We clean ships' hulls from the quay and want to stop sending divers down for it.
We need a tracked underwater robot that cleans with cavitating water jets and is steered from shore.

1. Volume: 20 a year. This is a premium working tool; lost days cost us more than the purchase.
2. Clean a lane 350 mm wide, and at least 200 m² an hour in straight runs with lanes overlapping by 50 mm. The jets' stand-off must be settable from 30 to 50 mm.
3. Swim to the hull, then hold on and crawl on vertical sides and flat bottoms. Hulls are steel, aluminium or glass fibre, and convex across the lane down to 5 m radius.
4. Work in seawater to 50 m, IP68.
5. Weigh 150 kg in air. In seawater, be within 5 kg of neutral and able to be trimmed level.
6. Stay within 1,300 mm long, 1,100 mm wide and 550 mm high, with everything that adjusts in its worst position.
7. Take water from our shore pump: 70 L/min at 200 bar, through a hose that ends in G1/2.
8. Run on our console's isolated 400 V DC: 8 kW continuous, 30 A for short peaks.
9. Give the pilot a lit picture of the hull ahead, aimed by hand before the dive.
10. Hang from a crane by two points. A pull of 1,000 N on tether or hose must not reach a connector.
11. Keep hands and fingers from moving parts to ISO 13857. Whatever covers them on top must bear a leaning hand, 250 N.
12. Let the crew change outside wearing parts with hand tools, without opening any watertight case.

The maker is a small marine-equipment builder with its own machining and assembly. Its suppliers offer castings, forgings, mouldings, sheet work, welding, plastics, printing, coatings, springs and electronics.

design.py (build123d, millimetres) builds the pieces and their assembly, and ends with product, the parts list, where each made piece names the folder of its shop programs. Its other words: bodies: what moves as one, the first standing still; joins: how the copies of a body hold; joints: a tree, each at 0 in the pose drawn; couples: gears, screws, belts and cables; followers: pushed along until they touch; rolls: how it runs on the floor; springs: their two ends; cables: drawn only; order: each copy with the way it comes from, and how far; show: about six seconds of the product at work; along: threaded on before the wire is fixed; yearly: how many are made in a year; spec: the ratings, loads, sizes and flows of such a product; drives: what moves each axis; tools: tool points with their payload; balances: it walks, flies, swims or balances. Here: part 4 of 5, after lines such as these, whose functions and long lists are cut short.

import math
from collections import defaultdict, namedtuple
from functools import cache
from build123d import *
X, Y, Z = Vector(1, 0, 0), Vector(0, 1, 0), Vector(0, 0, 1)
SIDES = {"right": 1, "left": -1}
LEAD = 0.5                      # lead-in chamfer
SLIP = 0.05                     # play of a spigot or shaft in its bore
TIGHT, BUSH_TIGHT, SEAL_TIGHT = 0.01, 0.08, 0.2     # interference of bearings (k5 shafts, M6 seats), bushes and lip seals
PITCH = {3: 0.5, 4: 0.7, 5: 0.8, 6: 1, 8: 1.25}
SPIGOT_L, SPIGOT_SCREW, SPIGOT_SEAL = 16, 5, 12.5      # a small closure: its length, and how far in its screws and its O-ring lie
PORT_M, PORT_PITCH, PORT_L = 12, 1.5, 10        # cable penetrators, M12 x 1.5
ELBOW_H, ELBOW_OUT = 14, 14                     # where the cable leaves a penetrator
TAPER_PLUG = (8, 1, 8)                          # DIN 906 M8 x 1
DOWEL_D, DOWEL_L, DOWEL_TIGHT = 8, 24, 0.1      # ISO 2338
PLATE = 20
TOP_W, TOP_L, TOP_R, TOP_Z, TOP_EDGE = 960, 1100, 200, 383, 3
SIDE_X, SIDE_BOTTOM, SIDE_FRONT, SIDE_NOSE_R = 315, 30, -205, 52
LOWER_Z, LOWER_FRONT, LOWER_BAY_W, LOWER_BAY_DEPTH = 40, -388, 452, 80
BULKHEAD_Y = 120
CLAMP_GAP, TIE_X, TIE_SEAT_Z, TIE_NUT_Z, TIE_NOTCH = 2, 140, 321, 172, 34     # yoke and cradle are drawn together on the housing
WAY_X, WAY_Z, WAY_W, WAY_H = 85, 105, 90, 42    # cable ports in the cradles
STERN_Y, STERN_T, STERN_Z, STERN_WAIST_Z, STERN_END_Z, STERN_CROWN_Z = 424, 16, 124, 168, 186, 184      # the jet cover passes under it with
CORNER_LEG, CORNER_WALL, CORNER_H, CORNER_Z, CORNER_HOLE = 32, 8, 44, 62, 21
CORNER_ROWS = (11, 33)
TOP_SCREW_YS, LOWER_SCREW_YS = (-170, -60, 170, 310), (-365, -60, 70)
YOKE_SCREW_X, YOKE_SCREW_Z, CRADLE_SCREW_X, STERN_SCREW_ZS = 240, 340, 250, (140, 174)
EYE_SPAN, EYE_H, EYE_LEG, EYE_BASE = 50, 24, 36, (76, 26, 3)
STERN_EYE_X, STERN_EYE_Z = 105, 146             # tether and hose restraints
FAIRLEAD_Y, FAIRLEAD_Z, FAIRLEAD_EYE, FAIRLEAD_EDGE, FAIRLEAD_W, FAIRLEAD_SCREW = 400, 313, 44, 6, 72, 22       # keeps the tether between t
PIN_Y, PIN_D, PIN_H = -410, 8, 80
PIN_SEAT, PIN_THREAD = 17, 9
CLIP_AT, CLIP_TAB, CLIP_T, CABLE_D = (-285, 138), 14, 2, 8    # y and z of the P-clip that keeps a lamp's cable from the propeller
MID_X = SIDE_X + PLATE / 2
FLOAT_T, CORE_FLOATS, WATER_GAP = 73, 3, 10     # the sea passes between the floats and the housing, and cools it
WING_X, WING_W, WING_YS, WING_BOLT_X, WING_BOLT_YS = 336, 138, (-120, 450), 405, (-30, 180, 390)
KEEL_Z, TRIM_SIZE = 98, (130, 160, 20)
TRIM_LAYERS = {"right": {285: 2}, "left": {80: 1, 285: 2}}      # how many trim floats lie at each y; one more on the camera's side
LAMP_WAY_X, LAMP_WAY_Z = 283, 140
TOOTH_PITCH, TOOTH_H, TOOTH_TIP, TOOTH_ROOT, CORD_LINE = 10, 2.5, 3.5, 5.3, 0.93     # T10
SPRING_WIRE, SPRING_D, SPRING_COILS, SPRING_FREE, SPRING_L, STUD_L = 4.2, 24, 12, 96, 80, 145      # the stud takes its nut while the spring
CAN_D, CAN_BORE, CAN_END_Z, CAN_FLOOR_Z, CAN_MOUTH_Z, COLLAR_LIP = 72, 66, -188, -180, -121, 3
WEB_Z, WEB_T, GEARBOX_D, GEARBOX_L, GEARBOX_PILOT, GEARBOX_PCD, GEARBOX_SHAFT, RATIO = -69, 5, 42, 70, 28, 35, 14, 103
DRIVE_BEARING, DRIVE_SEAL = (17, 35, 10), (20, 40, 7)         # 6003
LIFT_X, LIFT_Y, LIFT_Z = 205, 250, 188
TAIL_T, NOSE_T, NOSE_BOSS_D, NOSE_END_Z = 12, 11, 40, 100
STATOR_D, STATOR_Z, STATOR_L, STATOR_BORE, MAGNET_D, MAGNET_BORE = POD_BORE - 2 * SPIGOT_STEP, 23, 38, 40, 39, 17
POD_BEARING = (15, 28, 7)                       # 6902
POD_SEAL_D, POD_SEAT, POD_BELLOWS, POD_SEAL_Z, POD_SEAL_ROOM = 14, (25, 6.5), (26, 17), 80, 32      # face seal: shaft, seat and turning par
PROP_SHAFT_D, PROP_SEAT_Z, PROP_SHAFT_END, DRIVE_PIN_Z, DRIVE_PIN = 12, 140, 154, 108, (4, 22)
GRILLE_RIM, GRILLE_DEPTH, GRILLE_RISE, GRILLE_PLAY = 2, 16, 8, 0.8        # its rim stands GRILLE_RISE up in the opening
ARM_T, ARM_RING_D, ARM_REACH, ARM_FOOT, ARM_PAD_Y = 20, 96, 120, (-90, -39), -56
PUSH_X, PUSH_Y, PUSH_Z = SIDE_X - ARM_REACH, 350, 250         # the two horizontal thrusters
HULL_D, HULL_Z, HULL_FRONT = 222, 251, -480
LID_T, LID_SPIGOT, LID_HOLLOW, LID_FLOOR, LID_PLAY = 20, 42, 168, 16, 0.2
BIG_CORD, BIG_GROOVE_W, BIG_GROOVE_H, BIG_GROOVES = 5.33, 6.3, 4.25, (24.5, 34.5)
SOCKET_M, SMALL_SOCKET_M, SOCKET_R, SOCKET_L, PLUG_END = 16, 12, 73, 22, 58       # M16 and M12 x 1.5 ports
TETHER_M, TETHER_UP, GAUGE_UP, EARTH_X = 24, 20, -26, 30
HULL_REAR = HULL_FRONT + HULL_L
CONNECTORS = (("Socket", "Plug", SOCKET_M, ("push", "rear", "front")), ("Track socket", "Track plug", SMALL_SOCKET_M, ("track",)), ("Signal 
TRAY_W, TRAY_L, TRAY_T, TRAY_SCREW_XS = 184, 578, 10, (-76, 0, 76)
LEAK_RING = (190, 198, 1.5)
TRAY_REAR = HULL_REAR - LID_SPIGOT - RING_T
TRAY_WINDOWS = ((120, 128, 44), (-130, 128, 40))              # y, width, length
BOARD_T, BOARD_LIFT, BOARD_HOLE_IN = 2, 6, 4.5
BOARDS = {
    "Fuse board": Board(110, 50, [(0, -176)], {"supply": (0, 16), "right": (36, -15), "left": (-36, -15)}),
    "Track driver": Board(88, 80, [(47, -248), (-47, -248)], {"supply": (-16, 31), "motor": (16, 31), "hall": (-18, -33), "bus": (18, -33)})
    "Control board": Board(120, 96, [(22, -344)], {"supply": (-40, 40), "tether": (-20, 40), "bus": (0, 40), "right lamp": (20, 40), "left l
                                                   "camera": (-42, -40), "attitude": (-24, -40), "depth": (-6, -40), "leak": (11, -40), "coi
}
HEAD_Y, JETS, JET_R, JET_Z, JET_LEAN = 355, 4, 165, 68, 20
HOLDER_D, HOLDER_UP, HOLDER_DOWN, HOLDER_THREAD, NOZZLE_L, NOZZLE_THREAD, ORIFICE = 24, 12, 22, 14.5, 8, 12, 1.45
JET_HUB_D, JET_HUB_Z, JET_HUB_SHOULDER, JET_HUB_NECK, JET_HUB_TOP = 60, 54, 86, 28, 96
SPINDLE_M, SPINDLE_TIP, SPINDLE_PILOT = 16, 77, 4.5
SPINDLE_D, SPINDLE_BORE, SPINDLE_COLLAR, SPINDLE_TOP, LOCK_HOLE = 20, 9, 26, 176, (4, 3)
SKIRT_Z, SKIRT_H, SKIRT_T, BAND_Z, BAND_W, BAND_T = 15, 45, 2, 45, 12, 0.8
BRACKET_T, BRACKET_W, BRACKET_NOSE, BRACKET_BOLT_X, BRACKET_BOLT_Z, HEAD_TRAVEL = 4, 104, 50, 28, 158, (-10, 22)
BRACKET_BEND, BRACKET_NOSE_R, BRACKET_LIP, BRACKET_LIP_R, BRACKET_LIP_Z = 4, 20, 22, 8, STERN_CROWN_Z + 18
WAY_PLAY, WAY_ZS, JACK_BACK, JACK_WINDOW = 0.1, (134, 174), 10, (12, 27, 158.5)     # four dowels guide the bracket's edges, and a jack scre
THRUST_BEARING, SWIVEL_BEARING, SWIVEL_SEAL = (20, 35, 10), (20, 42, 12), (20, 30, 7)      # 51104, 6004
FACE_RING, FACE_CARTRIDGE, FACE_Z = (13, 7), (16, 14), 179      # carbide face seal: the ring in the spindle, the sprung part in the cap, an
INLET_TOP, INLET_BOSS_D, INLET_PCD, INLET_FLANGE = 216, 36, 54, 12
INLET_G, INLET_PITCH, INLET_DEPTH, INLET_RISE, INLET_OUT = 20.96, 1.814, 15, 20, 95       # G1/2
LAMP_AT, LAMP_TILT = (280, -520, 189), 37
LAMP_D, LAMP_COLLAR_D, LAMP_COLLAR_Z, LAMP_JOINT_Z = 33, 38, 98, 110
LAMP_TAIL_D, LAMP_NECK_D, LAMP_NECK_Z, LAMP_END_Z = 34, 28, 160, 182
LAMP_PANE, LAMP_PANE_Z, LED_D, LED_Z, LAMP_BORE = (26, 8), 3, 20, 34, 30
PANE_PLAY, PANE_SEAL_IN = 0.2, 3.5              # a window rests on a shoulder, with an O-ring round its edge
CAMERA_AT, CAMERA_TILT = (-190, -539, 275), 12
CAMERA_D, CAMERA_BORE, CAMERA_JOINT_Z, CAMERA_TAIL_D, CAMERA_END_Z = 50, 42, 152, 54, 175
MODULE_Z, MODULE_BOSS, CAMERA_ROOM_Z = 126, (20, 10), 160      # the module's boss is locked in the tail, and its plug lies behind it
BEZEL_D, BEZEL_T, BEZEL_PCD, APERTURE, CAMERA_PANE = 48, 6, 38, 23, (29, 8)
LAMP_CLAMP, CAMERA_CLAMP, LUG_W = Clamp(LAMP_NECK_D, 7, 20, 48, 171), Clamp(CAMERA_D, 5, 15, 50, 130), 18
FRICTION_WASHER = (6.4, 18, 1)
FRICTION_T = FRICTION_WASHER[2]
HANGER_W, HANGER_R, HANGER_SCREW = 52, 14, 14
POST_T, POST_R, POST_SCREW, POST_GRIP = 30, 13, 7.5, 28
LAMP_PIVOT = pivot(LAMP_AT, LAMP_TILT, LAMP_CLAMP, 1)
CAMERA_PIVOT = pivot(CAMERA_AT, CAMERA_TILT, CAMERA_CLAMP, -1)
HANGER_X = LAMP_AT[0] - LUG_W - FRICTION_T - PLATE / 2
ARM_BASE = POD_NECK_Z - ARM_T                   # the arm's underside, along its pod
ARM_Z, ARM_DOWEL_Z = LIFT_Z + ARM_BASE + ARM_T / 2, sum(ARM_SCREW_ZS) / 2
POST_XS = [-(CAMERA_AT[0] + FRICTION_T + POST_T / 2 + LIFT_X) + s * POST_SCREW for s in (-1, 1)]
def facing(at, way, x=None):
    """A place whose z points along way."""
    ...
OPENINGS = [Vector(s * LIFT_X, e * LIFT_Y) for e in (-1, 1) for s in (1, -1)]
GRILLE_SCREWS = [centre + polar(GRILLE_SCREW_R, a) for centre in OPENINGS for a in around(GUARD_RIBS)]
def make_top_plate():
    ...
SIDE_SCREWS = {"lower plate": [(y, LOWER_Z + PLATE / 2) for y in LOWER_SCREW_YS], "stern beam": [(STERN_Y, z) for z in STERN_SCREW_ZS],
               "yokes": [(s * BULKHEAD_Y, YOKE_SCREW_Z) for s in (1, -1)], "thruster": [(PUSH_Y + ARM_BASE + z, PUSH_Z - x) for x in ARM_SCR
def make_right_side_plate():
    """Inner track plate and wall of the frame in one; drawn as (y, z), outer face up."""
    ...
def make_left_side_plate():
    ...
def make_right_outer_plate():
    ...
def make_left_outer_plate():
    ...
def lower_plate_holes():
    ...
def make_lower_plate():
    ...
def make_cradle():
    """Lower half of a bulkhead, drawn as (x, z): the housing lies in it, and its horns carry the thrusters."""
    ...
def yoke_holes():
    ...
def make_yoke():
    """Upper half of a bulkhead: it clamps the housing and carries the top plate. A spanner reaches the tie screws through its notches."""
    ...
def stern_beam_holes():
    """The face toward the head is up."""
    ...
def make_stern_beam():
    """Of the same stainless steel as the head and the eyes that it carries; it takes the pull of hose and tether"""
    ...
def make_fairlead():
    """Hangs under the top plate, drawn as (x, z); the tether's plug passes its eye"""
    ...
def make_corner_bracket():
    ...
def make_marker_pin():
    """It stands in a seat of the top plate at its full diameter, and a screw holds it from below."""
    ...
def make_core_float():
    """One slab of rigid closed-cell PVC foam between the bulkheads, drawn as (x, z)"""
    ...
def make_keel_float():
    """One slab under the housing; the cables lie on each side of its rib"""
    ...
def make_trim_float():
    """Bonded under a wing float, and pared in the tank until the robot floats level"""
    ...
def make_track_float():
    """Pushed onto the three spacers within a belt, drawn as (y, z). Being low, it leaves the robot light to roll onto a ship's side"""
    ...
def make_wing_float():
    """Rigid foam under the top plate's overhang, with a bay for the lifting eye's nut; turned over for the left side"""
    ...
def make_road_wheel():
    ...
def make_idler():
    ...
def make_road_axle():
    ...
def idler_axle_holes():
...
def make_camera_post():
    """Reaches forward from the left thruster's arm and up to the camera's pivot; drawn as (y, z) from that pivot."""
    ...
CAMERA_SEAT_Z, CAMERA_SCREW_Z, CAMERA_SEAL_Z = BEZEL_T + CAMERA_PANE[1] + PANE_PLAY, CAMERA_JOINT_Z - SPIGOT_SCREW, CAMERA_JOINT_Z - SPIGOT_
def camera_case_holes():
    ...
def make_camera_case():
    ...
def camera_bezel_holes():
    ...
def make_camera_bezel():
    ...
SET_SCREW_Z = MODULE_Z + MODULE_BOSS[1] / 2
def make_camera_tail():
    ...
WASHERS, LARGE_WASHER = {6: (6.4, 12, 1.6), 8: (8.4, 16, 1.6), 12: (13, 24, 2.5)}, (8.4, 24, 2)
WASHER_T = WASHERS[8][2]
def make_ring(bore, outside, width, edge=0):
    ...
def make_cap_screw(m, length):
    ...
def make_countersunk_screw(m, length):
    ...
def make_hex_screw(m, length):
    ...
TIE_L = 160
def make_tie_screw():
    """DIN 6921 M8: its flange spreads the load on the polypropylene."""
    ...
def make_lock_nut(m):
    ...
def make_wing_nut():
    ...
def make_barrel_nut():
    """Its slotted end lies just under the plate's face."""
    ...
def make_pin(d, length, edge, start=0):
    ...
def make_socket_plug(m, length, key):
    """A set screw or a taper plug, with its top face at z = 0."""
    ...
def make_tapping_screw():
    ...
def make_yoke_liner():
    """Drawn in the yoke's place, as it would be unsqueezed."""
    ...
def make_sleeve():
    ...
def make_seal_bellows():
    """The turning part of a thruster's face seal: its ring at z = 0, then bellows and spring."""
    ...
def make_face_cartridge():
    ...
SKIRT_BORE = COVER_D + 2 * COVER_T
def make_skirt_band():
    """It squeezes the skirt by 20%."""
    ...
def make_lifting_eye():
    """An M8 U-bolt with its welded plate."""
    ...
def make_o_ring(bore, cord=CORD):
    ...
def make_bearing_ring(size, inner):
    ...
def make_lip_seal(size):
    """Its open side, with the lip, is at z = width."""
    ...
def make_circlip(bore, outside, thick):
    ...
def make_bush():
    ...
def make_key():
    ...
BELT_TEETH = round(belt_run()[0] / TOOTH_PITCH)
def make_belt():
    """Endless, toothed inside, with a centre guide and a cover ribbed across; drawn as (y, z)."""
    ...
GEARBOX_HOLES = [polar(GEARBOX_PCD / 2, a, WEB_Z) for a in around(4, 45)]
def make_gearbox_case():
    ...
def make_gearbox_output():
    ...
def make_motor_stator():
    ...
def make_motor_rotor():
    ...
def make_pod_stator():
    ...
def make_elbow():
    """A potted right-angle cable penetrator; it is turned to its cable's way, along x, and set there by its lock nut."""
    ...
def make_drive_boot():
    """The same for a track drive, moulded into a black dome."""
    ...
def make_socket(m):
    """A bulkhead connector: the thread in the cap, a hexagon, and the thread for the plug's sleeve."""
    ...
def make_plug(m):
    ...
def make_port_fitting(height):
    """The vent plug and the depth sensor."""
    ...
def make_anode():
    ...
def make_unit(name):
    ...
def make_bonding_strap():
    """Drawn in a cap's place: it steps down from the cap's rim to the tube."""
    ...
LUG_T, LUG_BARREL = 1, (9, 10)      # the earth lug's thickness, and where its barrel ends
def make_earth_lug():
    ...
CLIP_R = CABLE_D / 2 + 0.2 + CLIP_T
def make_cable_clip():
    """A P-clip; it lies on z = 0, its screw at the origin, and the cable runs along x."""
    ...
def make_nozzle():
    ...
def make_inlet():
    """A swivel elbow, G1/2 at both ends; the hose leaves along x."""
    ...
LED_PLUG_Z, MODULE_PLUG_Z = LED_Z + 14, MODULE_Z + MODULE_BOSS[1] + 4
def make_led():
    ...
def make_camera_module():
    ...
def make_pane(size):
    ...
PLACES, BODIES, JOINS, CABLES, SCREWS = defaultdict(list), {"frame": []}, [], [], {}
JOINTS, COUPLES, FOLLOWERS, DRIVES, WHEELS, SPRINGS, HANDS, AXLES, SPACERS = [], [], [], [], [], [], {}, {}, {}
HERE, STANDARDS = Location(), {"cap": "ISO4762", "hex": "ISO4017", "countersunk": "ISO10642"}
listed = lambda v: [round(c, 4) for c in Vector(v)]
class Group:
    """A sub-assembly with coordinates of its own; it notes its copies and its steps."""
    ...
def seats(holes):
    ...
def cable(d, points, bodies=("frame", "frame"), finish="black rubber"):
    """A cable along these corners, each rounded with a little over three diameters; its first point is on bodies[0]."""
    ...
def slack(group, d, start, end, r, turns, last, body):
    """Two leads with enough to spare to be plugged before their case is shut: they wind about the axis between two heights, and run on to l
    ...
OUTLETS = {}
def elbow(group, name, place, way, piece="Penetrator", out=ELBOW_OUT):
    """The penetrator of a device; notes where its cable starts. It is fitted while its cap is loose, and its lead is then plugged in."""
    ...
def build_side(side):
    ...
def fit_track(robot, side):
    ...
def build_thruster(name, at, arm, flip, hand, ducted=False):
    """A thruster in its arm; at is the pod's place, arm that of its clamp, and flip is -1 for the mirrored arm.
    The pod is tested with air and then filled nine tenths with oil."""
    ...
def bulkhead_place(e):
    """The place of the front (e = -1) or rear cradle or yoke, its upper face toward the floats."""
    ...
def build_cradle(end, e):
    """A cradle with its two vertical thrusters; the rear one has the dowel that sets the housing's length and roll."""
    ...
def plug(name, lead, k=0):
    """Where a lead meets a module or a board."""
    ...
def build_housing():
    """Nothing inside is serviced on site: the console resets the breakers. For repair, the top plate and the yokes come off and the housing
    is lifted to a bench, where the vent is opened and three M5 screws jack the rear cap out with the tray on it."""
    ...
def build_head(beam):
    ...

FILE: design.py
def build_stern():
    stern, place = Group("stern"), facing((0, STERN_Y + STERN_T / 2, 0), -Y, X)
    beam = stern.put("Stern beam", place)
    stern.dowels(beam, place, stern_beam_holes())
    for s in (1, -1):
        fit_eye(stern, (s * STERN_EYE_X, STERN_Y + STERN_T / 2, STERN_EYE_Z), Y, STERN_T)
    stern.fit(build_head(beam), -Y, 150)
    bolts = [Vector(s * BRACKET_BOLT_X, STERN_Y, BRACKET_BOLT_Z) for s in (1, -1)]
    bracket_face = STERN_T / 2 + BRACKET_T
    stern.put("Washer M8", [facing(p + Y * (STERN_T / 2), Y) for p in bolts], Y, 5)
    stern.screws("cap", 8, 35, [(p + Y * (STERN_T / 2 + WASHER_T), -Y) for p in bolts])
    stern.put("Washer M8", [facing(p - Y * bracket_face, -Y) for p in bolts], -Y, 16)
    stern.put("Lock nut M8", [facing(p - Y * (bracket_face + WASHER_T), -Y) for p in bolts], -Y, 14)
    # the jack screw is captive in the bracket's lip, and one turn moves the head 1
    lip = Vector(0, HEAD_Y + BRACKET_BACK + JACK_BACK, BRACKET_LIP_Z)
    collar = stern.put("Lock nut M6", facing(lip, -Z, X), Y, 20, "head jack")
    stern.screws("hex", 6, 50, [(lip + Z * (BRACKET_T + WAY_PLAY), -Z)], "head jack", collar)
    stern.hinge("head jack", at=lip, type="screw", pitch=PITCH[6], range=[360 * travel / PITCH[6] for travel in HEAD_TRAVEL])
    FOLLOWERS.append({"joint": "head", "between": ["Head bracket-1", collar], "toward": -1})
    stern.put("Water inlet", Pos(0, HEAD_Y, INLET_TOP) * Rot(0, 0, 90), Z, 15, "head")
    return stern, beam


def tube_place(at, tilt, s=1):
    return facing((s * at[0], at[1], at[2]), (0, math.cos(math.radians(tilt)), math.sin(math.radians(tilt))), X)


def clamp_on(group, piece, clamp, tube, inboard, up):
    """Slides the slit clamp on, its ears toward inboard along x and its lug up (1) or down."""
    turn = inboard * up
    place = facing((0, 0, clamp.seat - turn * clamp.thick / 2), Z * turn, X * -inboard)
    name = group.put(piece, place, Z if clamp is LAMP_CLAMP else -Z, clamp.seat + 12 if clamp is CAMERA_CLAMP else 25)
    inside = Group("", place)
    group.screws("cap", 4, 25, [(inside.point((pinch_x(clamp), -PINCH_EAR, clamp.thick / 2)), inside.way(Y))])
    JOINS.append([name, tube, "clamp"])
    return name


def build_lamp(side):
    s, body = SIDES[side], f"{side} lamp"
    at = tube_place(LAMP_AT, LAMP_TILT, s)
    tail = Group(f"{side} lamp tail", at, body)
    neck = tail.put("Lamp tail")
    tail.put("O-ring 24x2", Pos(0, 0, LAMP_JOINT_Z - SPIGOT_SEAL), -Z, 8)
    clamp = clamp_on(tail, "Lamp clamp", LAMP_CLAMP, neck, -s, 1)
    elbow(tail, body, facing((0, 0, LAMP_END_Z), Z, Y), Z)
    slack(tail, 2, LED_PLUG_Z, LAMP_JOINT_Z - SPIGOT_L + 4, 11, 2, LAMP_END_Z - 2, body)
    lamp = Group(body, at, body)
    lamp.put("Lamp tube")
    lamp.put("LED module", HERE, -Z, 50)
    lamp.put("O-ring 25x2", Pos(0, 0, LAMP_SEAT_Z - PANE_SEAL_IN), -Z, 10)
    lamp.put("Lamp window", Pos(0, 0, LAMP_PANE_Z), -Z, 14)
    lamp.put("Bore circlip 26", Pos(0, 0, LAMP_PANE_Z - 1.4), -Z, 6)
    lamp.fit(tail, Z, 24)
    lamp.screws("countersunk", 3, 8, seats(lamp_tube_holes()), locked=neck)
    return lamp, clamp


def build_camera():
    at = tube_place(CAMERA_AT, CAMERA_TILT)
    tail = Group("camera tail", at, "camera")
    tail.put("Camera tail")
    tail.put("O-ring 36x2", Pos(0, 0, CAMERA_SEAL_Z), -Z, 18)
    elbow(tail, "camera", facing((0, 0, CAMERA_END_Z), Z, X), Z)
    slack(tail, 2, MODULE_PLUG_Z, CAMERA_ROOM_Z + 8, 5, 1, CAMERA_END_Z - 2, "camera")
    tail.put("Camera module", HERE, -Z, 18)
    tail.put("Set screw", facing(((MODULE_BOSS[0] - SLIP) / 2 + 8, 0, SET_SCREW_Z), X), X, 12)
    camera = Group("camera", at, "camera")
    case = camera.put("Camera case")
    camera.put("O-ring 28x2", Pos(0, 0, CAMERA_SEAT_Z - PANE_SEAL_IN), -Z, 8)
    camera.put("Camera window", Pos(0, 0, BEZEL_T + PANE_PLAY), -Z, 12)
    camera.put("Camera bezel", HERE, -Z, 10)
    camera.screws("countersunk", 3, 12, seats(camera_bezel_holes()))
    camera.fit(tail, Z, 140)
    camera.screws("countersunk", 3, 10, seats(camera_case_holes()))
    return camera, clamp_on(camera, "Camera clamp", CAMERA_CLAMP, case, -1, -1)


def fit_eye(group, at, way, thick=PLATE):
    group.put("Lifting eye", facing(at, way, X), way, EYE_LEG + 2)
    legs = [Vector(at) + X * (s * EYE_SPAN / 2) - way * thick for s in (1, -1)]
    group.put("Washer M8", [facing(p, -way) for p in legs], -way, 22)
    group.put("Lock nut M8", [facing(p - way * WASHER_T, -way) for p in legs], -way, 20)


def build_top():
    top, face = Group("top"), TOP_Z + PLATE
    top.put("Top plate", Pos(0, 0, TOP_Z))
    top.screws("cap", 4, 10, [((0, PIN_Y, TOP_Z), Z)], locked=top.put("Marker pin", Pos(0, PIN_Y, face), Z, PIN_SEAT + 2))
    top.put("Fairlead", facing((0, FAIRLEAD_Y + PLATE / 2, 0), -Y, X), -Z, 10)
    top.screws("countersunk", 6, 35, [((s * FAIRLEAD_SCREW, FAIRLEAD_Y, face), -Z) for s in (1, -1)])
    # the frame is open beside propellers and belts, so the control board lets them run only while the depth sensor is under water
    top.put("Top grille", [Pos(centre + Z * TOP_Z) for centre in OPENINGS], -Z, GRILLE_RISE + 2)
    top.put("Guard screw", [facing(at + Z * (TOP_Z - GUARD_EAR_T), -Z) for at in GRILLE_SCREWS], -Z, 15)
    for side, s in SIDES.items():
        fit_eye(top, (s * MID_X, 0, face), Z)
        wing = top.put("Wing float", facing((s * WING_X, 0, TOP_Z - FLOAT_T * (s > 0)), Z * s, X * s), -Z, 25)
        top.screws("countersunk", 8, 110, [((s * WING_BOLT_X, y, face), -Z) for y in WING_BOLT_YS])
        under = [Vector(s * WING_BOLT_X, y, TOP_Z - FLOAT_T) for y in WING_BOLT_YS]
        top.put("Float washer", [facing(p, -Z) for p in under], -Z, 24)
        top.put("Lock nut M8", [facing(p - Z * 3, -Z) for p in under], -Z, 20)
        for y, count in TRIM_LAYERS[side].items():
            layers = [top.put("Trim float", Pos(s * WING_BOLT_X, y, TOP_Z - FLOAT_T - (k + 1) * TRIM_SIZE[2]), -Z, 20) for k in range(count)]
            JOINS.extend([layer, above, "glue"] for layer, above in zip(layers, [wing, *layers]))
        axle = Vector(s * LAMP_AT[0], LAMP_PIVOT.Y, LAMP_PIVOT.Z)
        inner = axle - X * (s * (LUG_W + FRICTION_T + PLATE))
        top.put("Lamp hanger", facing(inner, X * s, Y * s), -Z, 10)
        top.screws("countersunk", 6, 35, [((s * HANGER_X, LAMP_PIVOT.Y + e * HANGER_SCREW, face), -Z) for e in (1, -1)])
        top.screws("hex", 6, 50, [(inner, X * s)])
        washer = top.put("Friction washer", facing(inner + X * (s * PLATE), X * s), X * s, 32)
        lamp, clamp = build_lamp(side)
        top.fit(lamp, X * s, 60)
        top.put("Washer M6", facing(axle, X * s), X * s, 15)
        top.put("Wing nut", facing(axle + X * (s * WASHER_T), X * s, Z), X * s, 14)
        top.hinge(lamp.name, at=axle, axis=X, range=[-68, 3], holds_by=[clamp, washer])
    return top


def build_robot():
    robot = Group("robot")
    place = Pos(0, 0, LOWER_Z)
    floor = robot.put("Lower plate", place)
    robot.barrel_nuts(floor, place, lower_plate_holes())
    robot.dowels(floor, place, lower_plate_holes())
    ends = {"front": -1, "rear": 1}
    for end, e in ends.items():
        robot.fit(build_cradle(end, e), Z, 30)
        robot.screws("countersunk", 8, 55, [((s * CRADLE_SCREW_X, e * BULKHEAD_Y, LOWER_Z), Z) for s in (1, -1)])

    stern, beam = build_stern()

    def side_screws(s, into, length, locked=None):
        robot.screws("countersunk", 8, length, [((s * (SIDE_X + PLATE), y, z), X * -s) for y, z in SIDE_SCREWS[into]], locked=locked)

    for side, s in SIDES.items():
        robot.fit(build_side(side), X * s, 20)
        if s > 0:
            robot.fit(stern, -X, 20)
        side_screws(s, "lower plate", 55)
        side_screws(s, "stern beam", 40, beam)
    for s in (1, -1):
        for e in (1, -1):
            corner, up = Vector(s * SIDE_X, e * (BULKHEAD_Y + PLATE / 2), CORNER_Z), -s * e
            robot.put("Corner bracket", facing(corner, Z, X * -s if up > 0 else Y * e), Y * e, 10)
            rows = [corner + Z * z for z in CORNER_ROWS]
            robot.screws("cap", 6, 25, [(p - X * (s * CORNER_HOLE) + Y * (e * CORNER_WALL), Y * -e) for p in rows] + [(p + Y * (e * CORNER_HOLE) - X * (s * CORNER_WALL), X * s) for p in rows])
    for side, s in SIDES.items():
        fit_track(robot, side)
        pod, arm = facing((s * PUSH_X, PUSH_Y, PUSH_Z), Y, X * -s), facing((s * PUSH_X, PUSH_Y + ARM_BASE, PUSH_Z), Y, Z * s)
        clear = X * (-s * (DOWEL_L / 2 + 1))
        robot.fit(build_thruster(f"{side} push", pod, arm, -s, side.capitalize(), True), path=[listed(clear), listed(Z * 240)])
        side_screws(s, "thruster", 55, True)

    robot.put("Camera post", facing(CAMERA_PIVOT + X * FRICTION_T, X, Y), -Y, 10)
    robot.screws("cap", 6, 40, [((-LIFT_X - x, -LIFT_Y + ARM_PAD_Y - POST_GRIP, ARM_Z), Y) for x in POST_XS])
    robot.screws("hex", 6, 60, [(CAMERA_PIVOT + X * (FRICTION_T + POST_T), -X)])
    washer = robot.put("Friction washer", facing(CAMERA_PIVOT, X), -X, 32)
    camera, clamp = build_camera()
    robot.fit(camera, -X, 32)
    robot.put("Washer M6", facing(CAMERA_PIVOT - X * LUG_W, -X), -X, 15)
    robot.put("Wing nut", facing(CAMERA_PIVOT - X * (LUG_W + WASHER_T), -X, Y), -X, 14)
    robot.hinge("camera", at=CAMERA_PIVOT, axis=X, range=[-41, 39], holds_by=[clamp, washer])

    for k in range(CORE_FLOATS):
        robot.put("Keel float", facing((0, (k - CORE_FLOATS / 2 + 1) * FLOAT_T, 0), -Y, X), Z, 200)
    housing, tube = build_housing()
    robot.fit(housing, Z, 250)
    for end, e in ends.items():
        yoke, place = Group(f"{end} yoke"), bulkhead_place(e)
        JOINS.append([robot.put("Yoke liner", place, Z, 130), tube, "glue"])
        yoke.barrel_nuts(yoke.put("Yoke", place), place, yoke_holes())
        robot.fit(yoke, Z, 130)
        robot.put("Tie screw", [Pos(s * TIE_X, e * BULKHEAD_Y, TIE_SEAT_Z) for s in (1, -1)], Z, TIE_L + 2)
    for s in (1, -1):
        side_screws(s, "yokes", 55)
        for k in range(CORE_FLOATS):
            robot.put("Core float", facing((0, s * (k - CORE_FLOATS / 2 + 1) * FLOAT_T, 0), Y * -s, X * s), Z, 330)
    robot.fit(build_top(), Z, 230)
    spots = [(MID_X, y) for y in TOP_SCREW_YS] + [(YOKE_SCREW_X, e * BULKHEAD_Y) for e in (1, -1)]
    robot.screws("countersunk", 8, 55, [((s * x, y, TOP_Z + PLATE), -Z) for s in (1, -1) for x, y in spots])
    return robot


def lay_outer_cables():
    """One 8 mm cable from each device to its plug on the rear cap; those from the front pass the cradles' ports."""
    d, lane_z, clip_x, (clip_y, clip_z) = CABLE_D, WAY_Z + 11, SIDE_X - CLIP_R, CLIP_AT
    over = lambda x, y: [(x, 134, lane_z), (x, 168, lane_z + 18), (x, y, lane_z + 18)]      # behind the rear cradle they climb over the raised head

    def lead(name, first, between, turn_y, body="frame"):
        start, way = OUTLETS[name]
        x, up = socket_spot(name)
        cable(d, [start, start + way * first, *between, (x, turn_y, HULL_Z + up), (x, HULL_REAR + LID_T + PLUG_END, HULL_Z + up)], (body, "frame"))

    for side, s in SIDES.items():
        lead(f"{side} track", 40, [(s * 58, -330, lane_z), *over(s * 58, 318)], 318)
        lead(f"{side} front", 45, [(s * 82, -195, lane_z), *over(s * 82, 306)], 306)
        lead(f"{side} rear", 36, [(s * 112, 312, 190)], 312)
        lead(f"{side} push", 46, [(s * 96, PUSH_Y - TAIL_T - ELBOW_H, HULL_Z + socket_spot("right push")[1])], PUSH_Y - TAIL_T - ELBOW_H)
        # the loop ahead of the clip lets the lamp swing through its whole range
        lead(f"{side} lamp", 30, [(s * 280, -345, 225), (s * 290, -395, 180), (s * 300, -385, clip_z - 10), (s * clip_x, clip_y - 35, clip_z), (s * clip_x, clip_y + 40, clip_z),
                                  (s * LAMP_WAY_X, -BULKHEAD_Y - 25, LAMP_WAY_Z), (s * LAMP_WAY_X, 190, LAMP_WAY_Z), (s * 125, 336, LAMP_WAY_Z - 6)], 336, f"{side} lamp")
    lead("camera", 46, [(-128, -348, 180), (-106, -330, lane_z), *over(-106, 348), (-88, 348, HULL_Z + SOCKET_R)], 348, "camera")


def lay_inner_cables():
    """The leads in the housing; heights count from its axis."""
    inner_y, window_y, hatch_y = HULL_REAR + LID_T - LID_FLOOR - 2, TRAY_WINDOWS[0][0], TRAY_WINDOWS[1][0]
    spot = lambda x, y, up: Vector(x, y, HULL_Z + up)
    level = lambda p, up: spot(p.X, p.Y, up)
    black, red, blue, orange = (f"{colour} rubber" for colour in ("black", "red", "blue", "orange"))

    def arch(d, a, b, up, finish):
        cable(d, [a, level(a, up), level(b, up), b], finish=finish)

    def from_cap(d, x, port, end, up, finish, y=window_y, aside=None):
        """aside: how it moves over in the cap's hollow, to pass the ring and the tray."""
        start = [spot(x, inner_y, port)]
        if aside:
            start += [spot(x, inner_y - 10, port), spot(x + aside[0], inner_y - 36, port + aside[1])]
            x, port = x + aside[0], port + aside[1]
        cable(d, [*start, spot(x, y, port), spot(x, y - 30 * (up - port < 6.4 * d), up), level(end, up), end], finish=finish)

    def up_through(d, a, low, x, y, end, up, finish):
        cable(d, [a, level(a, low), spot(x, y, low), spot(x, y, up), level(end, up), end], finish=finish)

    for n, (side, s) in enumerate(SIDES.items()):
        for k, (name, up, y, aside) in enumerate((("rear", 61, window_y + 2, (-s * 7, 22)), ("front", 54, window_y + 14, None), ("push", 74, window_y + 15, None))):
            from_cap(6, *socket_spot(f"{side} {name}"), plug("Thruster controller", "motor", 3 * n + k), up, black, y, aside)
            arch(6, plug("Fuse block", f"way {3 * n + k}"), plug("Thruster controller", "supply", 3 * n + k), 77 - 8 * k, red)
        x, port = socket_spot(f"{side} track")
        from_cap(5, x + s * 2, port, plug("Track driver", "motor", n), 70, black, aside=(-s * 9, 0))
        from_cap(3, x - s * 3, port, plug("Track driver", "hall", n), 66, blue, aside=(-s * 9, 0))
        from_cap(3, *socket_spot(f"{side} lamp"), plug("Control board", f"{side} lamp"), 52, red, window_y - 12)
        arch(4, plug("Fuse board", side), plug("Track driver", "supply", n), 44, red)
    from_cap(4, *socket_spot("camera"), plug("Control board", "camera"), 84, blue)
    from_cap(3, 0, GAUGE_UP, plug("Control board", "depth"), 92, blue, window_y - 12)
    from_cap(4, -5, TETHER_UP + 3, plug("Control board", "tether"), 88, blue)
    contactor, drop_y = plug("Contactor", "in"), window_y + 12
    cable(6, [spot(4, inner_y, TETHER_UP), spot(4, drop_y, TETHER_UP), spot(4, drop_y, -72), level(contactor, -72), contactor], finish=orange)
    lug_up, lug_h = LUG_BARREL
    cable(3, [spot(0, inner_y, TETHER_UP - 8), spot(0, inner_y - 26, TETHER_UP - 8), spot(EARTH_X, inner_y - 26, lug_up), spot(EARTH_X, inner_y + 2 - lug_h, lug_up)], finish="green rubber")
    arch(4, plug("Contactor", "tap"), plug("Auxiliary converter", "in"), -66, orange)
    for k in range(3):
        arch(5, plug("Contactor", "out") + X * (3.5 * (k - 1)), plug("Converter", "in", k), -72 - 6 * k, orange)
        for pole, colour in enumerate((red, black)):        # 16 mm2 each
            feed = plug("Fuse block", f"feed {(2, 0, 4)[k] + pole}")
            up_through(8, plug("Converter", f"out {pole}", k), -81, feed.X, hatch_y - 15, feed, 66, colour)
    arch(6, plug("Fuse block", "board"), plug("Fuse board", "supply"), 62, red)
    up_through(4, plug("Auxiliary converter", "out"), -52, -32, window_y, plug("Control board", "supply"), 80, red)
    up_through(3, plug("Contactor", "coil"), -63, 34, window_y, plug("Control board", "coil"), 78, red)
    bus = [plug("Control board", "bus"), plug("Track driver", "bus", 1), plug("Track driver", "bus", 0)]
    for a, b in zip(bus, bus[1:]):
        arch(3, a, b, 38, blue)
    last = bus[-1]
    for k in (2, 1, 0, 3, 4, 5):
        arch(3, last, plug("Thruster controller", "bus in", k), 48, blue)
        last = plug("Thruster controller", "bus out", k)
    arch(3, last, plug("Fuse block", "bus in"), 54, blue)
    up_through(3, plug("Converter", "bus in", 0), -66, -58, hatch_y, plug("Fuse block", "bus out"), 52, blue)
    for k in (1, 2):
        arch(3, plug("Converter", "bus out", k - 1), plug("Converter", "bus in", k), -66, blue)
    arch(3, plug("Attitude sensor", "data"), plug("Control board", "attitude"), 45, blue)
    for shift, colour in ((-1.25, red), (1.25, black)):
        arch(2, plug("Fan", "supply") + X * shift, plug("Control board", "fan") + X * shift, 72 + shift, colour)
    for shift, y in ((-2, TRAY_REAR - TRAY_L + LEAK_RING[2]), (2, TRAY_REAR - LEAK_RING[2])):
        leak = plug("Control board", "leak") + X * shift
        up = math.sqrt((sum(LEAK_RING[:2]) / 4) ** 2 - leak.X ** 2)
        cable(3, [spot(leak.X, y, up), level(leak, up), leak], finish=blue)


ROBOT = build_robot()
lay_outer_cables()
lay_inner_cables()


def placed(name, piece):
    return [place * piece for place in PLACES[name]]


if __name__ == "__main__":
    assembly = Compound(children=[
        *placed("Lower plate", make_lower_plate()),  # Lower plate
        *placed("Barrel nut", make_barrel_nut()),  # Barrel nut
        *placed("Dowel", make_pin(DOWEL_D, DOWEL_L, 0.8)),  # Dowel
        *placed("Cradle", make_cradle()),  # Cradle
        *placed("Pod tail", make_pod_tail()),  # Pod tail
        *placed("O-ring 62x2", make_o_ring(62)),  # O-ring 62x2
        *placed("Penetrator", make_elbow()),  # Penetrator
        *placed("Pod nose", make_pod_nose()),  # Pod nose
        *placed("O-ring 64x2", make_o_ring(64)),  # O-ring 64x2
        *placed("Propeller shaft", make_prop_shaft()),  # Propeller shaft
        *placed("Pod rotor", make_ring(MAGNET_BORE, MAGNET_D, STATOR_L, LEAD)),  # Pod rotor
        *placed("Pod bearing outer ring", make_bearing_ring(POD_BEARING, inner=False)),  # Pod bearing outer ring
        *placed("Pod bearing inner ring", make_bearing_ring(POD_BEARING, inner=True)),  # Pod bearing inner ring
        *placed("Pod can", make_pod_can()),  # Pod can
        *placed("Pod stator", make_pod_stator()),  # Pod stator
        *placed("Countersunk screw M3x8", make_countersunk_screw(3, 8)),  # Countersunk screw M3x8
        *placed("Countersunk screw M3x10", make_countersunk_screw(3, 10)),  # Countersunk screw M3x10
        *placed("Pod seal seat", make_ring(POD_SEAL_D + 1.5, POD_SEAT[0] + SEAL_TIGHT, POD_SEAT[1], 0.3)),  # Pod seal seat
        *placed("Pod seal bellows", make_seal_bellows()),  # Pod seal bellows
        *placed("Washer M12", make_ring(*WASHERS[12])),  # Washer M12
        *placed("Drive pin", make_pin(*DRIVE_PIN, 0.4)),  # Drive pin
        *placed("Taper plug", make_socket_plug(TAPER_PLUG[0], TAPER_PLUG[2], 4)),  # Taper plug
        *placed("Right propeller", make_right_propeller()),  # Right propeller
        *placed("Washer M8", make_ring(*WASHERS[8])),  # Washer M8

        *placed("Lock nut M8", make_lock_nut(8)),  # Lock nut M8
        *placed("Thruster arm", make_thruster_arm()),  # Thruster arm
        *placed("Cap screw M6x30", make_cap_screw(6, 30)),  # Cap screw M6x30
        *placed("Countersunk screw M8x55", make_countersunk_screw(8, 55)),  # Countersunk screw M8x55
        *placed("Left propeller", make_left_propeller()),  # Left propeller
        *placed("Mirrored thruster arm", make_mirrored_arm()),  # Mirrored thruster arm
        *placed("Stern beam", make_stern_beam()),  # Stern beam
        *placed("Lifting eye", make_lifting_eye()),  # Lifting eye
        *placed("Jet hub", make_jet_hub()),  # Jet hub
        *placed("Jet arm", make_jet_arm()),  # Jet arm
        *placed("Nozzle holder", make_nozzle_holder()),  # Nozzle holder
        *placed("Nozzle", make_nozzle()),  # Nozzle
        *placed("O-ring 9x2", make_o_ring(9)),  # O-ring 9x2
        *placed("Swivel cap", make_swivel_cap()),  # Swivel cap
        *placed("O-ring 38x2", make_o_ring(38)),  # O-ring 38x2
        *placed("Face seal cartridge", make_face_cartridge()),  # Face seal cartridge
        *placed("Swivel lip seal", make_lip_seal(SWIVEL_SEAL)),  # Swivel lip seal
        *placed("Bore circlip 30", make_circlip(26, 31.3, 1.2)),  # Bore circlip 30
        *placed("Spindle", make_spindle()),  # Spindle
        *placed("Thrust bearing seat", make_ring(THRUST_BEARING[0] + 1, THRUST_BEARING[1], 6.95, 0.3)),  # Thrust bearing seat
        *placed("Thrust bearing washer", make_ring(*THRUST_BEARING[:2], 3, 0.3)),  # Thrust bearing washer
        *placed("Seal sleeve", make_sleeve()),  # Seal sleeve
        *placed("Swivel body", make_swivel_body()),  # Swivel body
        *placed("Swivel bearing outer ring", make_bearing_ring(SWIVEL_BEARING, inner=False)),  # Swivel bearing outer ring
        *placed("Swivel bearing inner ring", make_bearing_ring(SWIVEL_BEARING, inner=True)),  # Swivel bearing inner ring
        *placed("Face seal ring", make_ring(SPINDLE_BORE, *FACE_RING)),  # Face seal ring
        *placed("Cap screw M6x25", make_cap_screw(6, 25)),  # Cap screw M6x25
        *placed("Head bracket", make_head_bracket()),  # Head bracket
        *placed("Jet cover", make_jet_cover()),  # Jet cover
        *placed("Cap screw M6x16", make_cap_screw(6, 16)),  # Cap screw M6x16
        *placed("Skirt", make_ring(SKIRT_BORE, SKIRT_BORE + 2 * SKIRT_T, SKIRT_H)),  # Skirt
        *placed("Skirt band", make_skirt_band()),  # Skirt band
        *placed("Cap screw M8x35", make_cap_screw(8, 35)),  # Cap screw M8x35
        *placed("Lock nut M6", make_lock_nut(6)),  # Lock nut M6
        *placed("Water inlet", make_inlet()),  # Water inlet
        *placed("Right side plate", make_right_side_plate()),  # Right side plate
        *placed("Track spacer", make_track_spacer()),  # Track spacer
        *placed("Countersunk screw M8x120", make_countersunk_screw(8, 120)),  # Countersunk screw M8x120
        *placed("Cable clip", make_cable_clip()),  # Cable clip
        *placed("Cap screw M5x16", make_cap_screw(5, 16)),  # Cap screw M5x16
        *placed("Road axle", make_road_axle()),  # Road axle
        *placed("Countersunk screw M8x30", make_countersunk_screw(8, 30)),  # Countersunk screw M8x30
        *placed("Countersunk screw M8x40", make_countersunk_screw(8, 40)),  # Countersunk screw M8x40
        *placed("Left side plate", make_left_side_plate()),  # Left side plate
        *placed("Corner bracket", make_corner_bracket()),  # Corner bracket
        *placed("Output shaft", make_output_shaft()),  # Output shaft
        *placed("Output bearing outer ring", make_bearing_ring(DRIVE_BEARING, inner=False)),  # Output bearing outer ring
        *placed("Output bearing inner ring", make_bearing_ring(DRIVE_BEARING, inner=True)),  # Output bearing inner ring
        *placed("Shaft circlip 17", make_circlip(16.2, 21.4, 1)),  # Shaft circlip 17
        *placed("Cartridge", make_cartridge()),  # Cartridge
        *placed("Bore circlip 35", make_circlip(30.5, 36.9, 1.5)),  # Bore circlip 35
        *placed("Output lip seal", make_lip_seal(DRIVE_SEAL)),  # Output lip seal
        *placed("O-ring 39x2", make_o_ring(39)),  # O-ring 39x2
        *placed("Motor can", make_motor_can()),  # Motor can
        *placed("Drive boot", make_drive_boot()),  # Drive boot
        *placed("Gear tube", make_gear_tube()),  # Gear tube
        *placed("Gearbox case", make_gearbox_case()),  # Gearbox case
        *placed("Gearbox output", make_gearbox_output()),  # Gearbox output
        *placed("Track motor stator", make_motor_stator()),  # Track motor stator
        *placed("Track motor rotor", make_motor_rotor()),  # Track motor rotor
        *placed("Cap screw M4x10", make_cap_screw(4, 10)),  # Cap screw M4x10
        *placed("Cap screw M4x14", make_cap_screw(4, 14)),  # Cap screw M4x14
        *placed("O-ring 60x2", make_o_ring(60)),  # O-ring 60x2
        *placed("Countersunk screw M5x35", make_countersunk_screw(5, 35)),  # Countersunk screw M5x35
        *placed("Pulley key", make_key()),  # Pulley key
        *placed("Drive pulley", make_pulley()),  # Drive pulley
        *placed("Pulley hub", make_pulley_hub()),  # Pulley hub
        *placed("Countersunk screw M5x25", make_countersunk_screw(5, 25)),  # Countersunk screw M5x25
        *placed("Large washer", make_ring(*LARGE_WASHER)),  # Large washer
        *placed("Hex screw M8x25", make_hex_screw(8, 25)),  # Hex screw M8x25
        *placed("Track float", make_track_float()),  # Track float
        *placed("Road wheel", make_road_wheel()),  # Road wheel
        *placed("Wheel bush", make_bush()),  # Wheel bush
        *placed("Idler axle", make_idler_axle()),  # Idler axle
        *placed("Idler", make_idler()),  # Idler
        *placed("Belt", make_belt()),  # Belt
        *placed("Right outer plate", make_right_outer_plate()),  # Right outer plate
        *placed("Hub cap", make_hub_cap()),  # Hub cap
        *placed("Spring stud", make_pin(6, STUD_L, 0.6, -STUD_L)),  # Spring stud
        *placed("Spring seat", make_spring_seat()),  # Spring seat
        *placed("Take-up spring", make_take_up_spring()),  # Take-up spring
        *placed("Duct", make_duct()),  # Duct
        *placed("Cap screw M3x14", make_cap_screw(3, 14)),  # Cap screw M3x14
        *placed("Duct guard", make_duct_guard()),  # Duct guard
        *placed("Guard screw", make_tapping_screw()),  # Guard screw
        *placed("Left outer plate", make_left_outer_plate()),  # Left outer plate
        *placed("Camera post", make_camera_post()),  # Camera post
        *placed("Cap screw M6x40", make_cap_screw(6, 40)),  # Cap screw M6x40
        *placed("Hex screw M6x60", make_hex_screw(6, 60)),  # Hex screw M6x60
        *placed("Friction washer", make_ring(*FRICTION_WASHER)),  # Friction washer
        *placed("Camera tail", make_camera_tail()),  # Camera tail
        *placed("O-ring 36x2", make_o_ring(36)),  # O-ring 36x2
        *placed("Camera module", make_camera_module()),  # Camera module
        *placed("Set screw", make_socket_plug(4, 8, 2)),  # Set screw
        *placed("Camera case", make_camera_case()),  # Camera case
        *placed("O-ring 28x2", make_o_ring(28)),  # O-ring 28x2
        *placed("Camera window", make_pane(CAMERA_PANE)),  # Camera window
        *placed("Camera bezel", make_camera_bezel()),  # Camera bezel
        *placed("Countersunk screw M3x12", make_countersunk_screw(3, 12)),  # Countersunk screw M3x12
        *placed("Camera clamp", make_camera_clamp()),  # Camera clamp
        *placed("Cap screw M4x25", make_cap_screw(4, 25)),  # Cap screw M4x25
        *placed("Washer M6", make_ring(*WASHERS[6])),  # Washer M6
        *placed("Wing nut", make_wing_nut()),  # Wing nut
        *placed("Keel float", make_keel_float()),  # Keel float
        *placed("Tray", make_tray()),  # Tray
        *placed("Heat saddle", make_heat_saddle()),  # Heat saddle
        *placed("Countersunk screw M5x20", make_countersunk_screw(5, 20)),  # Countersunk screw M5x20
        *placed("Tray ring", make_tray_ring()),  # Tray ring
        *placed("Leak probe", make_ring(*LEAK_RING)),  # Leak probe
        *placed("Countersunk screw M5x16", make_countersunk_screw(5, 16)),  # Countersunk screw M5x16
        *placed("Rear cap", make_rear_cap()),  # Rear cap
        *placed("Cap O-ring", make_o_ring(193, BIG_CORD)),  # Cap O-ring
        *placed("Socket", make_socket(SOCKET_M)),  # Socket
        *placed("Track socket", make_socket(SMALL_SOCKET_M)),  # Track socket
        *placed("Signal socket", make_socket(SMALL_SOCKET_M)),  # Signal socket
        *placed("Tether socket", make_socket(TETHER_M)),  # Tether socket
        *placed("Depth sensor", make_port_fitting(20)),  # Depth sensor
        *placed("Anode", make_anode()),  # Anode
        *placed("Earth lug", make_earth_lug()),  # Earth lug
        *placed("Cap screw M4x8", make_cap_screw(4, 8)),  # Cap screw M4x8
        *placed("Thruster controller", make_unit("Thruster controller")),  # Thruster controller
        *placed("Fuse block", make_unit("Fuse block")),  # Fuse block
        *placed("Attitude sensor", make_unit("Attitude sensor")),  # Attitude sensor
        *placed("Cap screw M3x10", make_cap_screw(3, 10)),  # Cap screw M3x10
        *placed("Fan", make_unit("Fan")),  # Fan
        *placed("Converter", make_unit("Converter")),  # Converter
        *placed("Contactor", make_unit("Contactor")),  # Contactor
        *placed("Auxiliary converter", make_unit("Auxiliary converter")),  # Auxiliary converter
        *placed("Board spacer", make_ring(3.2, 6, BOARD_LIFT)),  # Board spacer
        *placed("Fuse board", make_fuse_board()),  # Fuse board
        *placed("Cap screw M3x16", make_cap_screw(3, 16)),  # Cap screw M3x16
        *placed("Track driver", make_track_driver()),  # Track driver
        *placed("Control board", make_control_board()),  # Control board
        *placed("Front cap", make_front_cap()),  # Front cap
        *placed("Housing tube", make_hull_tube()),  # Housing tube
        *placed("Countersunk screw M6x16", make_countersunk_screw(6, 16)),  # Countersunk screw M6x16
        *placed("Bonding strap", make_bonding_strap()),  # Bonding strap
        *placed("Cap screw M4x6", make_cap_screw(4, 6)),  # Cap screw M4x6
        *placed("Vent plug", make_port_fitting(14)),  # Vent plug
        *placed("Plug", make_plug(SOCKET_M)),  # Plug
        *placed("Track plug", make_plug(SMALL_SOCKET_M)),  # Track plug
        *placed("Signal plug", make_plug(SMALL_SOCKET_M)),  # Signal plug
        *placed("Yoke", make_yoke()),  # Yoke
        *placed("Yoke liner", make_yoke_liner()),  # Yoke liner
        *placed("Tie screw", make_tie_screw()),  # Tie screw
        *placed("Core float", make_core_float()),  # Core float
        *placed("Top plate", make_top_plate()),  # Top plate
        *placed("Marker pin", make_marker_pin()),  # Marker pin
        *placed("Fairlead", make_fairlead()),  # Fairlead
        *placed("Countersunk screw M6x35", make_countersunk_screw(6, 35)),  # Countersunk screw M6x35
        *placed("Top grille", make_top_grille()),  # Top grille
        *placed("Wing float", make_wing_float()),  # Wing float
        *placed("Countersunk screw M8x110", make_countersunk_screw(8, 110)),  # Countersunk screw M8x110
        *placed("Float washer", make_ring(9, 28, 3)),  # Float washer
        *placed("Trim float", make_trim_float()),  # Trim float
        *placed("Lamp hanger", make_lamp_hanger()),  # Lamp hanger
        *placed("Hex screw M6x50", make_hex_screw(6, 50)),  # Hex screw M6x50
        *placed("Lamp tail", make_lamp_tail()),  # Lamp tail
        *placed("O-ring 24x2", make_o_ring(24)),  # O-ring 24x2
        *placed("Lamp clamp", make_lamp_clamp()),  # Lamp clamp
        *placed("Lamp tube", make_lamp_tube()),  # Lamp tube
        *placed("LED module", make_led()),  # LED module
        *placed("O-ring 25x2", make_o_ring(25)),  # O-ring 25x2
        *placed("Lamp window", make_pane(LAMP_PANE)),  # Lamp window
        *placed("Bore circlip 26", make_circlip(22.4, 27.1, 1.2)),  # Bore circlip 26
    ])


# ================================================================ the product
def made(name, material, finish, **words):
    return {name: {"folder": name.lower().replace(" ", "_").replace("-", "_"), "material": material, "finish": finish, **words}}


def bought(name, what, finish, material, grams=None, **words):
    return {name: {"bought": what, "finish": finish, "material": material, **({"grams": grams} if grams else {}), **words}}


def thread(male, d, pitch, start, end):
    return {"male": male, "d": d, "pitch": pitch, "from": listed(start), "to": listed(end)}


def on_axis(male, d, pitch, start, end):
    return thread(male, d, pitch, Z * start, Z * end)


def each(names, *words):
    return {key: value for name in names for key, value in made(name, *words).items()}


A4, ACETAL, ALUMINIUM, NBR = "stainless steel 316", "acetal (POM)", "aluminium 6061-T6", "rubber NBR"
STEEL, BLACK, WHITE = "stainless steel", "black plastic", "#e6e6e2 plastic"
GEARMOTOR = f"planetary gearbox 42 mm {RATIO}:1, 25 N m, with brushless motor 48 V 130 W, Hall sensors and a keyed socket"
POD_MOTOR = "frameless brushless motor 68 x 38, 48 V 1100 W 3600 rpm, potted, with a keyed socket"
POD_SEAL = "mechanical face seal for a 14 mm shaft, silicon carbide faces, NBR bellows, 316 spring, 1 MPa at 10 m/s"
IN_CAP = on_axis(True, SOCKET_M, PORT_PITCH, 0, -LID_FLOOR - 2)
CONTACTS = {"Socket": "3 x 40 A", "Track socket": "key B, 3 x 10 A + 5 signal", "Signal socket": "key A, 4 x 3 A"}
O_RINGS = (24, 25, 28, 36, 38, 39, 60, 62, 64)

PIECES = {
    **made("Top plate", "PP", WHITE),
    **each(["Right side plate", "Left side plate", "Right outer plate", "Left outer plate", "Lower plate", "Cradle", "Yoke", "Track spacer"], "PP", "#d8d6ce plastic"),
    **each(["Corner bracket", "Road wheel", "Idler", "Drive pulley", "Thruster arm", "Mirrored thruster arm", "Lamp clamp", "Lamp hanger", "Camera clamp", "Camera post", "Fairlead"], ACETAL, BLACK),
    **made("Hub cap", ACETAL, WHITE),
    **made("Marker pin", A4, "#e6e6e2 paint"),
    **made("Camera bezel", ACETAL, "#c4c436 plastic"),
    **each(["Core float", "Keel float", "Wing float", "Track float", "Trim float"], "foam", "#3c4046 plastic"),
    **made("Idler axle", A4, STEEL, threads=[thread(False, h.thread, h.pitch, h.at, h.at + h.along * h.length) for h in idler_axle_holes()]),
    **each(["Road axle", "Gear tube", "Motor can", "Cartridge", "Output shaft", "Pulley hub", "Spring seat", "Take-up spring", "Stern beam", "Pod can", "Head bracket", "Swivel body", "Swivel cap",
            "Jet arm", "Nozzle holder", "Camera case", "Camera tail", "Lamp tube", "Lamp tail", "Jet cover"], A4, STEEL),
    **made("Propeller shaft", A4, STEEL, threads=[on_axis(True, 8, PITCH[8], PROP_SHAFT_END, PROP_SEAT_Z + 1.5)]),
    **made("Spindle", A4, STEEL, threads=[on_axis(True, SPINDLE_M, PORT_PITCH, SPINDLE_TIP + SPINDLE_PILOT, JET_HUB_TOP - 2)]),
    **made("Jet hub", A4, STEEL, threads=[on_axis(False, SPINDLE_M, PORT_PITCH, JET_HUB_TOP, HUB_THREAD_Z)]),
    **each(["Pod tail", "Pod nose"], A4, "black paint"),
    **each(["Housing tube", "Front cap", "Rear cap"], ALUMINIUM, "#3b4350 anodised aluminium"),
    **each(["Tray", "Tray ring", "Heat saddle"], ALUMINIUM, "aluminium"),
    **each(["Right propeller", "Left propeller", "Duct", "Duct guard"], "PA12", "#142e6e plastic"),
    **made("Top grille", "PA12", BLACK),
    **each(BOARDS, "FR4", "green plastic"),
    **SCREWS,
    **{key: value for m in WASHERS for key, value in bought(f"Washer M{m}", f"ISO7089 M{m}", STEEL, A4).items()},
    **{key: value for d in O_RINGS for key, value in bought(f"O-ring {d}x2", f"ORING {d}x2", "black rubber", NBR).items()},
    **{key: value for name, code in (("Output", 6003), ("Pod", 6902), ("Swivel", 6004)) for ring in ("inner", "outer") for key, value in bought(f"{name} bearing {ring} ring", f"BEARING {code}", STEEL, "stainless steel 420").items()},
    **bought("Cap O-ring", "ORING 193x5.33", "black rubber", NBR),
    **bought("O-ring 9x2", "ORING 9x2", "black rubber", NBR),       # 90 Shore, for 20 MPa
    **bought("Friction washer", "friction washer 6.4 x 18 x 1, NBR-bonded fibre", "black rubber", NBR),
    **bought("Cable clip", "P-clip for 8 mm cable, 12 wide, M5, UV-proof nylon", BLACK, "PA6"),
    **bought("Yoke liner", "self-adhesive EPDM strip 20 x 3, 350 long", "black rubber", "rubber EPDM"),
    **bought("Skirt", "EPDM skirting strip 45 x 2, 1200 long", "black rubber", "rubber EPDM"),
    **bought("Skirt band", "worm-drive band clamp 12 wide, 370 to 390, A4", STEEL, A4),
    **bought("Bonding strap", "braided earth strap 10 x 1, 64 between its toothed M4 lugs, A4", STEEL, A4),
    **bought("Earth lug", "ring terminal M4 with locking teeth, bent 90 degrees, for 2.5 mm2", "tin", "copper"),
    **bought("Tie screw", "hexagon flange screw DIN 6921 M8 x 160, threaded full length, A4", STEEL, A4, threads=[on_axis(True, 8, PITCH[8], -2, -TIE_L)]),
    **bought("Lock nut M6", "ISO7040 M6", STEEL, A4),
    **bought("Lock nut M8", "ISO7040 M8", STEEL, A4),
    **bought("Wing nut", "DIN315 M6", STEEL, A4),
    **bought("Drive pin", "ISO2338 4x22", STEEL, A4),
    **bought("Dowel", f"ISO2338 {DOWEL_D}x{DOWEL_L}", STEEL, A4),
    **bought("Spring stud", f"ROD M6x{STUD_L}", STEEL, A4),
    **bought("Set screw", "ISO4026 M4x8", STEEL, A4),
    **bought("Guard screw", "TAPPING 3.5x13", STEEL, A4),
    **bought("Taper plug", "taper plug DIN 906 M8 x 1, with thread sealant, A4", STEEL, A4, threads=[on_axis(True, *TAPER_PLUG[:2], 0, -TAPER_PLUG[2])]),
    **bought("Large washer", "large washer DIN 9021 M8, 8.4 x 24 x 2, A4", STEEL, A4),
    **bought("Float washer", "large washer DIN 440 M8, 9 x 28 x 3, A4", STEEL, A4),
    **bought("Barrel nut", "barrel nut M8, 14 x 17, A4", STEEL, A4, threads=[thread(False, 8, PITCH[8], X * -7, X * 7)]),
    **bought("Lifting eye", "U-bolt M8 with welded plate, 50 span, A4, 800 kg", STEEL, A4, threads=[thread(True, 8, PITCH[8], (x, 0, -8), (x, 0, -EYE_LEG)) for x in (EYE_SPAN / 2, -EYE_SPAN / 2)]),
    **bought("Belt", f"endless polyurethane timing belt 70 T10-{BELT_TEETH * TOOTH_PITCH}, aramid cords, centre guide, ribbed cover", "#1f6b3c rubber", "TPU", 1850),
    **bought("Wheel bush", "flanged polymer plain bearing 20 x 23 x 21.5, for use under water", "dark grey plastic", ACETAL, 4),
    **bought("Pulley key", "parallel key DIN 6885 A 5 x 5 x 50, A4", STEEL, A4),
    **bought("Bore circlip 35", "circlip DIN 472 35 x 1.5", STEEL, "stainless spring steel 301", flexible=True),
    **bought("Bore circlip 30", "circlip DIN 472 30 x 1.2", STEEL, "stainless spring steel 301", flexible=True),
    **bought("Bore circlip 26", "circlip DIN 472 26 x 1.2", STEEL, "stainless spring steel 301", flexible=True),
    **bought("Shaft circlip 17", "circlip DIN 471 17 x 1", STEEL, "stainless spring steel 301", flexible=True),
    **bought("Seal sleeve", "shaft sleeve 16 x 20 x 20, 316 with a ground chrome-oxide face, 70 HRC", "dark grey paint", A4),
    **bought("Output lip seal", "rotary lip seal 20 x 40 x 7, 1 MPa", "black rubber", NBR, 11),
    **bought("Pod seal seat", POD_SEAL, "black rubber", NBR, 6),
    **bought("Pod seal bellows", POD_SEAL, "black rubber", NBR, 14),
    **bought("Swivel lip seal", "rotary lip seal 20 x 30 x 7, 1 MPa", "black rubber", NBR, 5),
    **bought("Face seal ring", "lapped carbide seat 9 x 13 x 7 for water swivels, 35 MPa", STEEL, A4),
    **bought("Face seal cartridge", "balanced carbide face seal 9 x 16 x 16 with O-ring and spring, for water swivels, 35 MPa, 3000 rpm", STEEL, A4, 20),
    **bought("Thrust bearing seat", "thrust ball bearing 51104", STEEL, "stainless steel 420", 27),
    **bought("Thrust bearing washer", "thrust ball bearing 51104", STEEL, "stainless steel 420", 13),
    **bought("Gearbox case", GEARMOTOR, "blackened steel", "steel C45", 330, threads=[thread(False, 4, PITCH[4], p, p - Z * 8) for p in GEARBOX_HOLES]),
    **bought("Gearbox output", GEARMOTOR, "steel", "steel C45", 300),
    **bought("Track motor stator", GEARMOTOR, "black paint", "electrical steel M270-35A", 290),
    **bought("Track motor rotor", GEARMOTOR, "steel", "steel C45", 130),
    **bought("Pod stator", POD_MOTOR, "copper", "electrical steel M270-35A", 690),
    **bought("Pod rotor", POD_MOTOR, "steel", "steel C45", 280),
    **bought("Penetrator", "potted right-angle cable penetrator M12 x 1.5, adjustable with lock nut and O-ring, for 8 mm cable, 300 m, its lead with a keyed plug", BLACK, A4, 40, threads=[on_axis(True, PORT_M, PORT_PITCH, 0, -PORT_L)]),
    **bought("Drive boot", "moulded right-angle cable penetrator M12 x 1.5, adjustable with lock nut and O-ring, for 8 mm cable, 300 m, its lead with a keyed plug", BLACK, "PA6", 60, threads=[on_axis(True, PORT_M, PORT_PITCH, 0, CAN_END_Z - CAN_FLOOR_Z)]),
    **{key: value for socket, mate, m, _ in CONNECTORS for key, value in (
        bought(socket, f"keyed wet bulkhead connector M{m} x 1.5 with O-ring, {CONTACTS[socket]}", STEEL, A4, 4 * m, threads=[on_axis(True, m, PORT_PITCH, 0, -LID_FLOOR - 2), on_axis(True, m + 2, PORT_PITCH, 9, SOCKET_L)])
        | bought(mate, f"keyed wet cable plug with locking sleeve, {CONTACTS[socket]}", BLACK, ACETAL, 2 * m, threads=[on_axis(False, m + 2, PORT_PITCH, SOCKET_L - 11, SOCKET_L)])).items()},
    **bought("Tether socket", "keyed wet bulkhead connector M24 x 1.5 with O-ring, 600 V 2 x 32 A + earth + 2 pairs and signal ground", STEEL, A4, 140, threads=[on_axis(True, TETHER_M, PORT_PITCH, 0, -LID_FLOOR - 2)]),
    **bought("Vent plug", "vacuum test and vent plug M16 x 1.5 with O-ring", STEEL, A4, 55, threads=[IN_CAP]),
    **bought("Depth sensor", "depth and temperature sensor 1 MPa, I2C, M16 x 1.5 with O-ring", STEEL, A4, 60, threads=[IN_CAP]),
    **bought("Anode", "zinc button anode 27 x 16", "zinc", "zinc"),
    **bought("Thruster controller", "sensorless brushless speed controller 60 V 40 A, CAN", "blue anodised aluminium", ALUMINIUM, 110),
    **bought("Fuse block", "distribution block with bus bars 58 V 250 A, electronic breakers of 6 x 40 A and 20 A, reset over CAN", BLACK, "PBT-GF30 V0", 380),
    **bought("Attitude sensor", "attitude and heading sensor 5 V, UART", "orange paint", ALUMINIUM, 45),
    **bought("Fan", "fan 12 V 1.5 W, 50 x 15, on feet", BLACK, "PBT-GF30", 35),
    **bought("Converter", "isolated DC-DC converter 400 V to 48 V, 3600 W, efficiency 97%, current sharing, baseplate cooled, reports its temperature", "aluminium", ALUMINIUM, 1500),
    **bought("Contactor", "sealed DC contactor 450 V 40 A, coil 12 V 3 W, with fuse and precharge", BLACK, "PBT-GF30 V0", 180),
    **bought("Auxiliary converter", "isolated DC-DC converter 400 V to 12 V, 100 W, fused", "aluminium", ALUMINIUM, 160),
    **bought("Leak probe", "self-adhesive leak sensing ring 190 x 198, 3.3 V", "blue plastic", "PA6", 4),
    **bought("Board spacer", "nylon spacer 3.2 x 6 x 6", "white plastic", "PA6"),
    **bought("Nozzle", "cavitation nozzle 1.45 mm, M12 x 1.5 with seal, 30 MPa", STEEL, A4, threads=[on_axis(True, PORT_M, PORT_PITCH, 0, NOZZLE_THREAD)]),
    **bought("Water inlet", "swivel elbow G1/2 with bonded seal, 35 MPa", STEEL, A4, threads=[on_axis(True, INLET_G, INLET_PITCH, 0, -12), thread(False, INLET_G, INLET_PITCH, (INLET_OUT - INLET_DEPTH, 0, INLET_RISE), (INLET_OUT, 0, INLET_RISE))]),
    **bought("LED module", "LED module 12 V 10 W with reflector and dimmable driver, M8 stud with a keyed socket", "dark grey paint", ALUMINIUM, 18, threads=[on_axis(True, 8, PITCH[8], LED_Z, LED_Z + 8)]),
    **bought("Camera module", "zoom camera module 12 V 3 W, 1080p, with a balanced line driver for 300 m of twisted pair, 36 mm body, keyed socket", BLACK, ALUMINIUM, 160),
    **bought("Lamp window", "toughened glass disc 25.8 x 8", "clear", "glass", 10),
    **bought("Camera window", "toughened glass disc 28.8 x 8", "clear", "glass", 13),
}


def working(tracks, lift, push, jets):
    """Each propeller turns against its hand, so that it presses the robot on the hull or drives it forward."""
    spin = {name: -hand * (push if "push" in name else lift) for name, hand in HANDS.items()}
    return {"left track": tracks, "right track": tracks, **spin, "jet rotor": jets}


product = {
    "name": "Tracked underwater hull cleaning robot",
    "yearly": 20,
    "pieces": PIECES,
    "bodies": BODIES,
    # "glue" on a screw is threadlocker, and on a bearing retaining compound
    "joins": JOINS,
    "joints": JOINTS,
    "couples": COUPLES,
    "followers": FOLLOWERS,
    "drives": DRIVES,
    "springs": SPRINGS,
    "tools": [{"on": "Jet hub-1", "at": [0, HEAD_Y, JET_HUB_Z], "payload_kg": 0}],
    "rolls": {"along": [0, -1, 0], "wheels": WHEELS, "driven_by": "right road wheel 1"},
    "balances": True,       # it swims
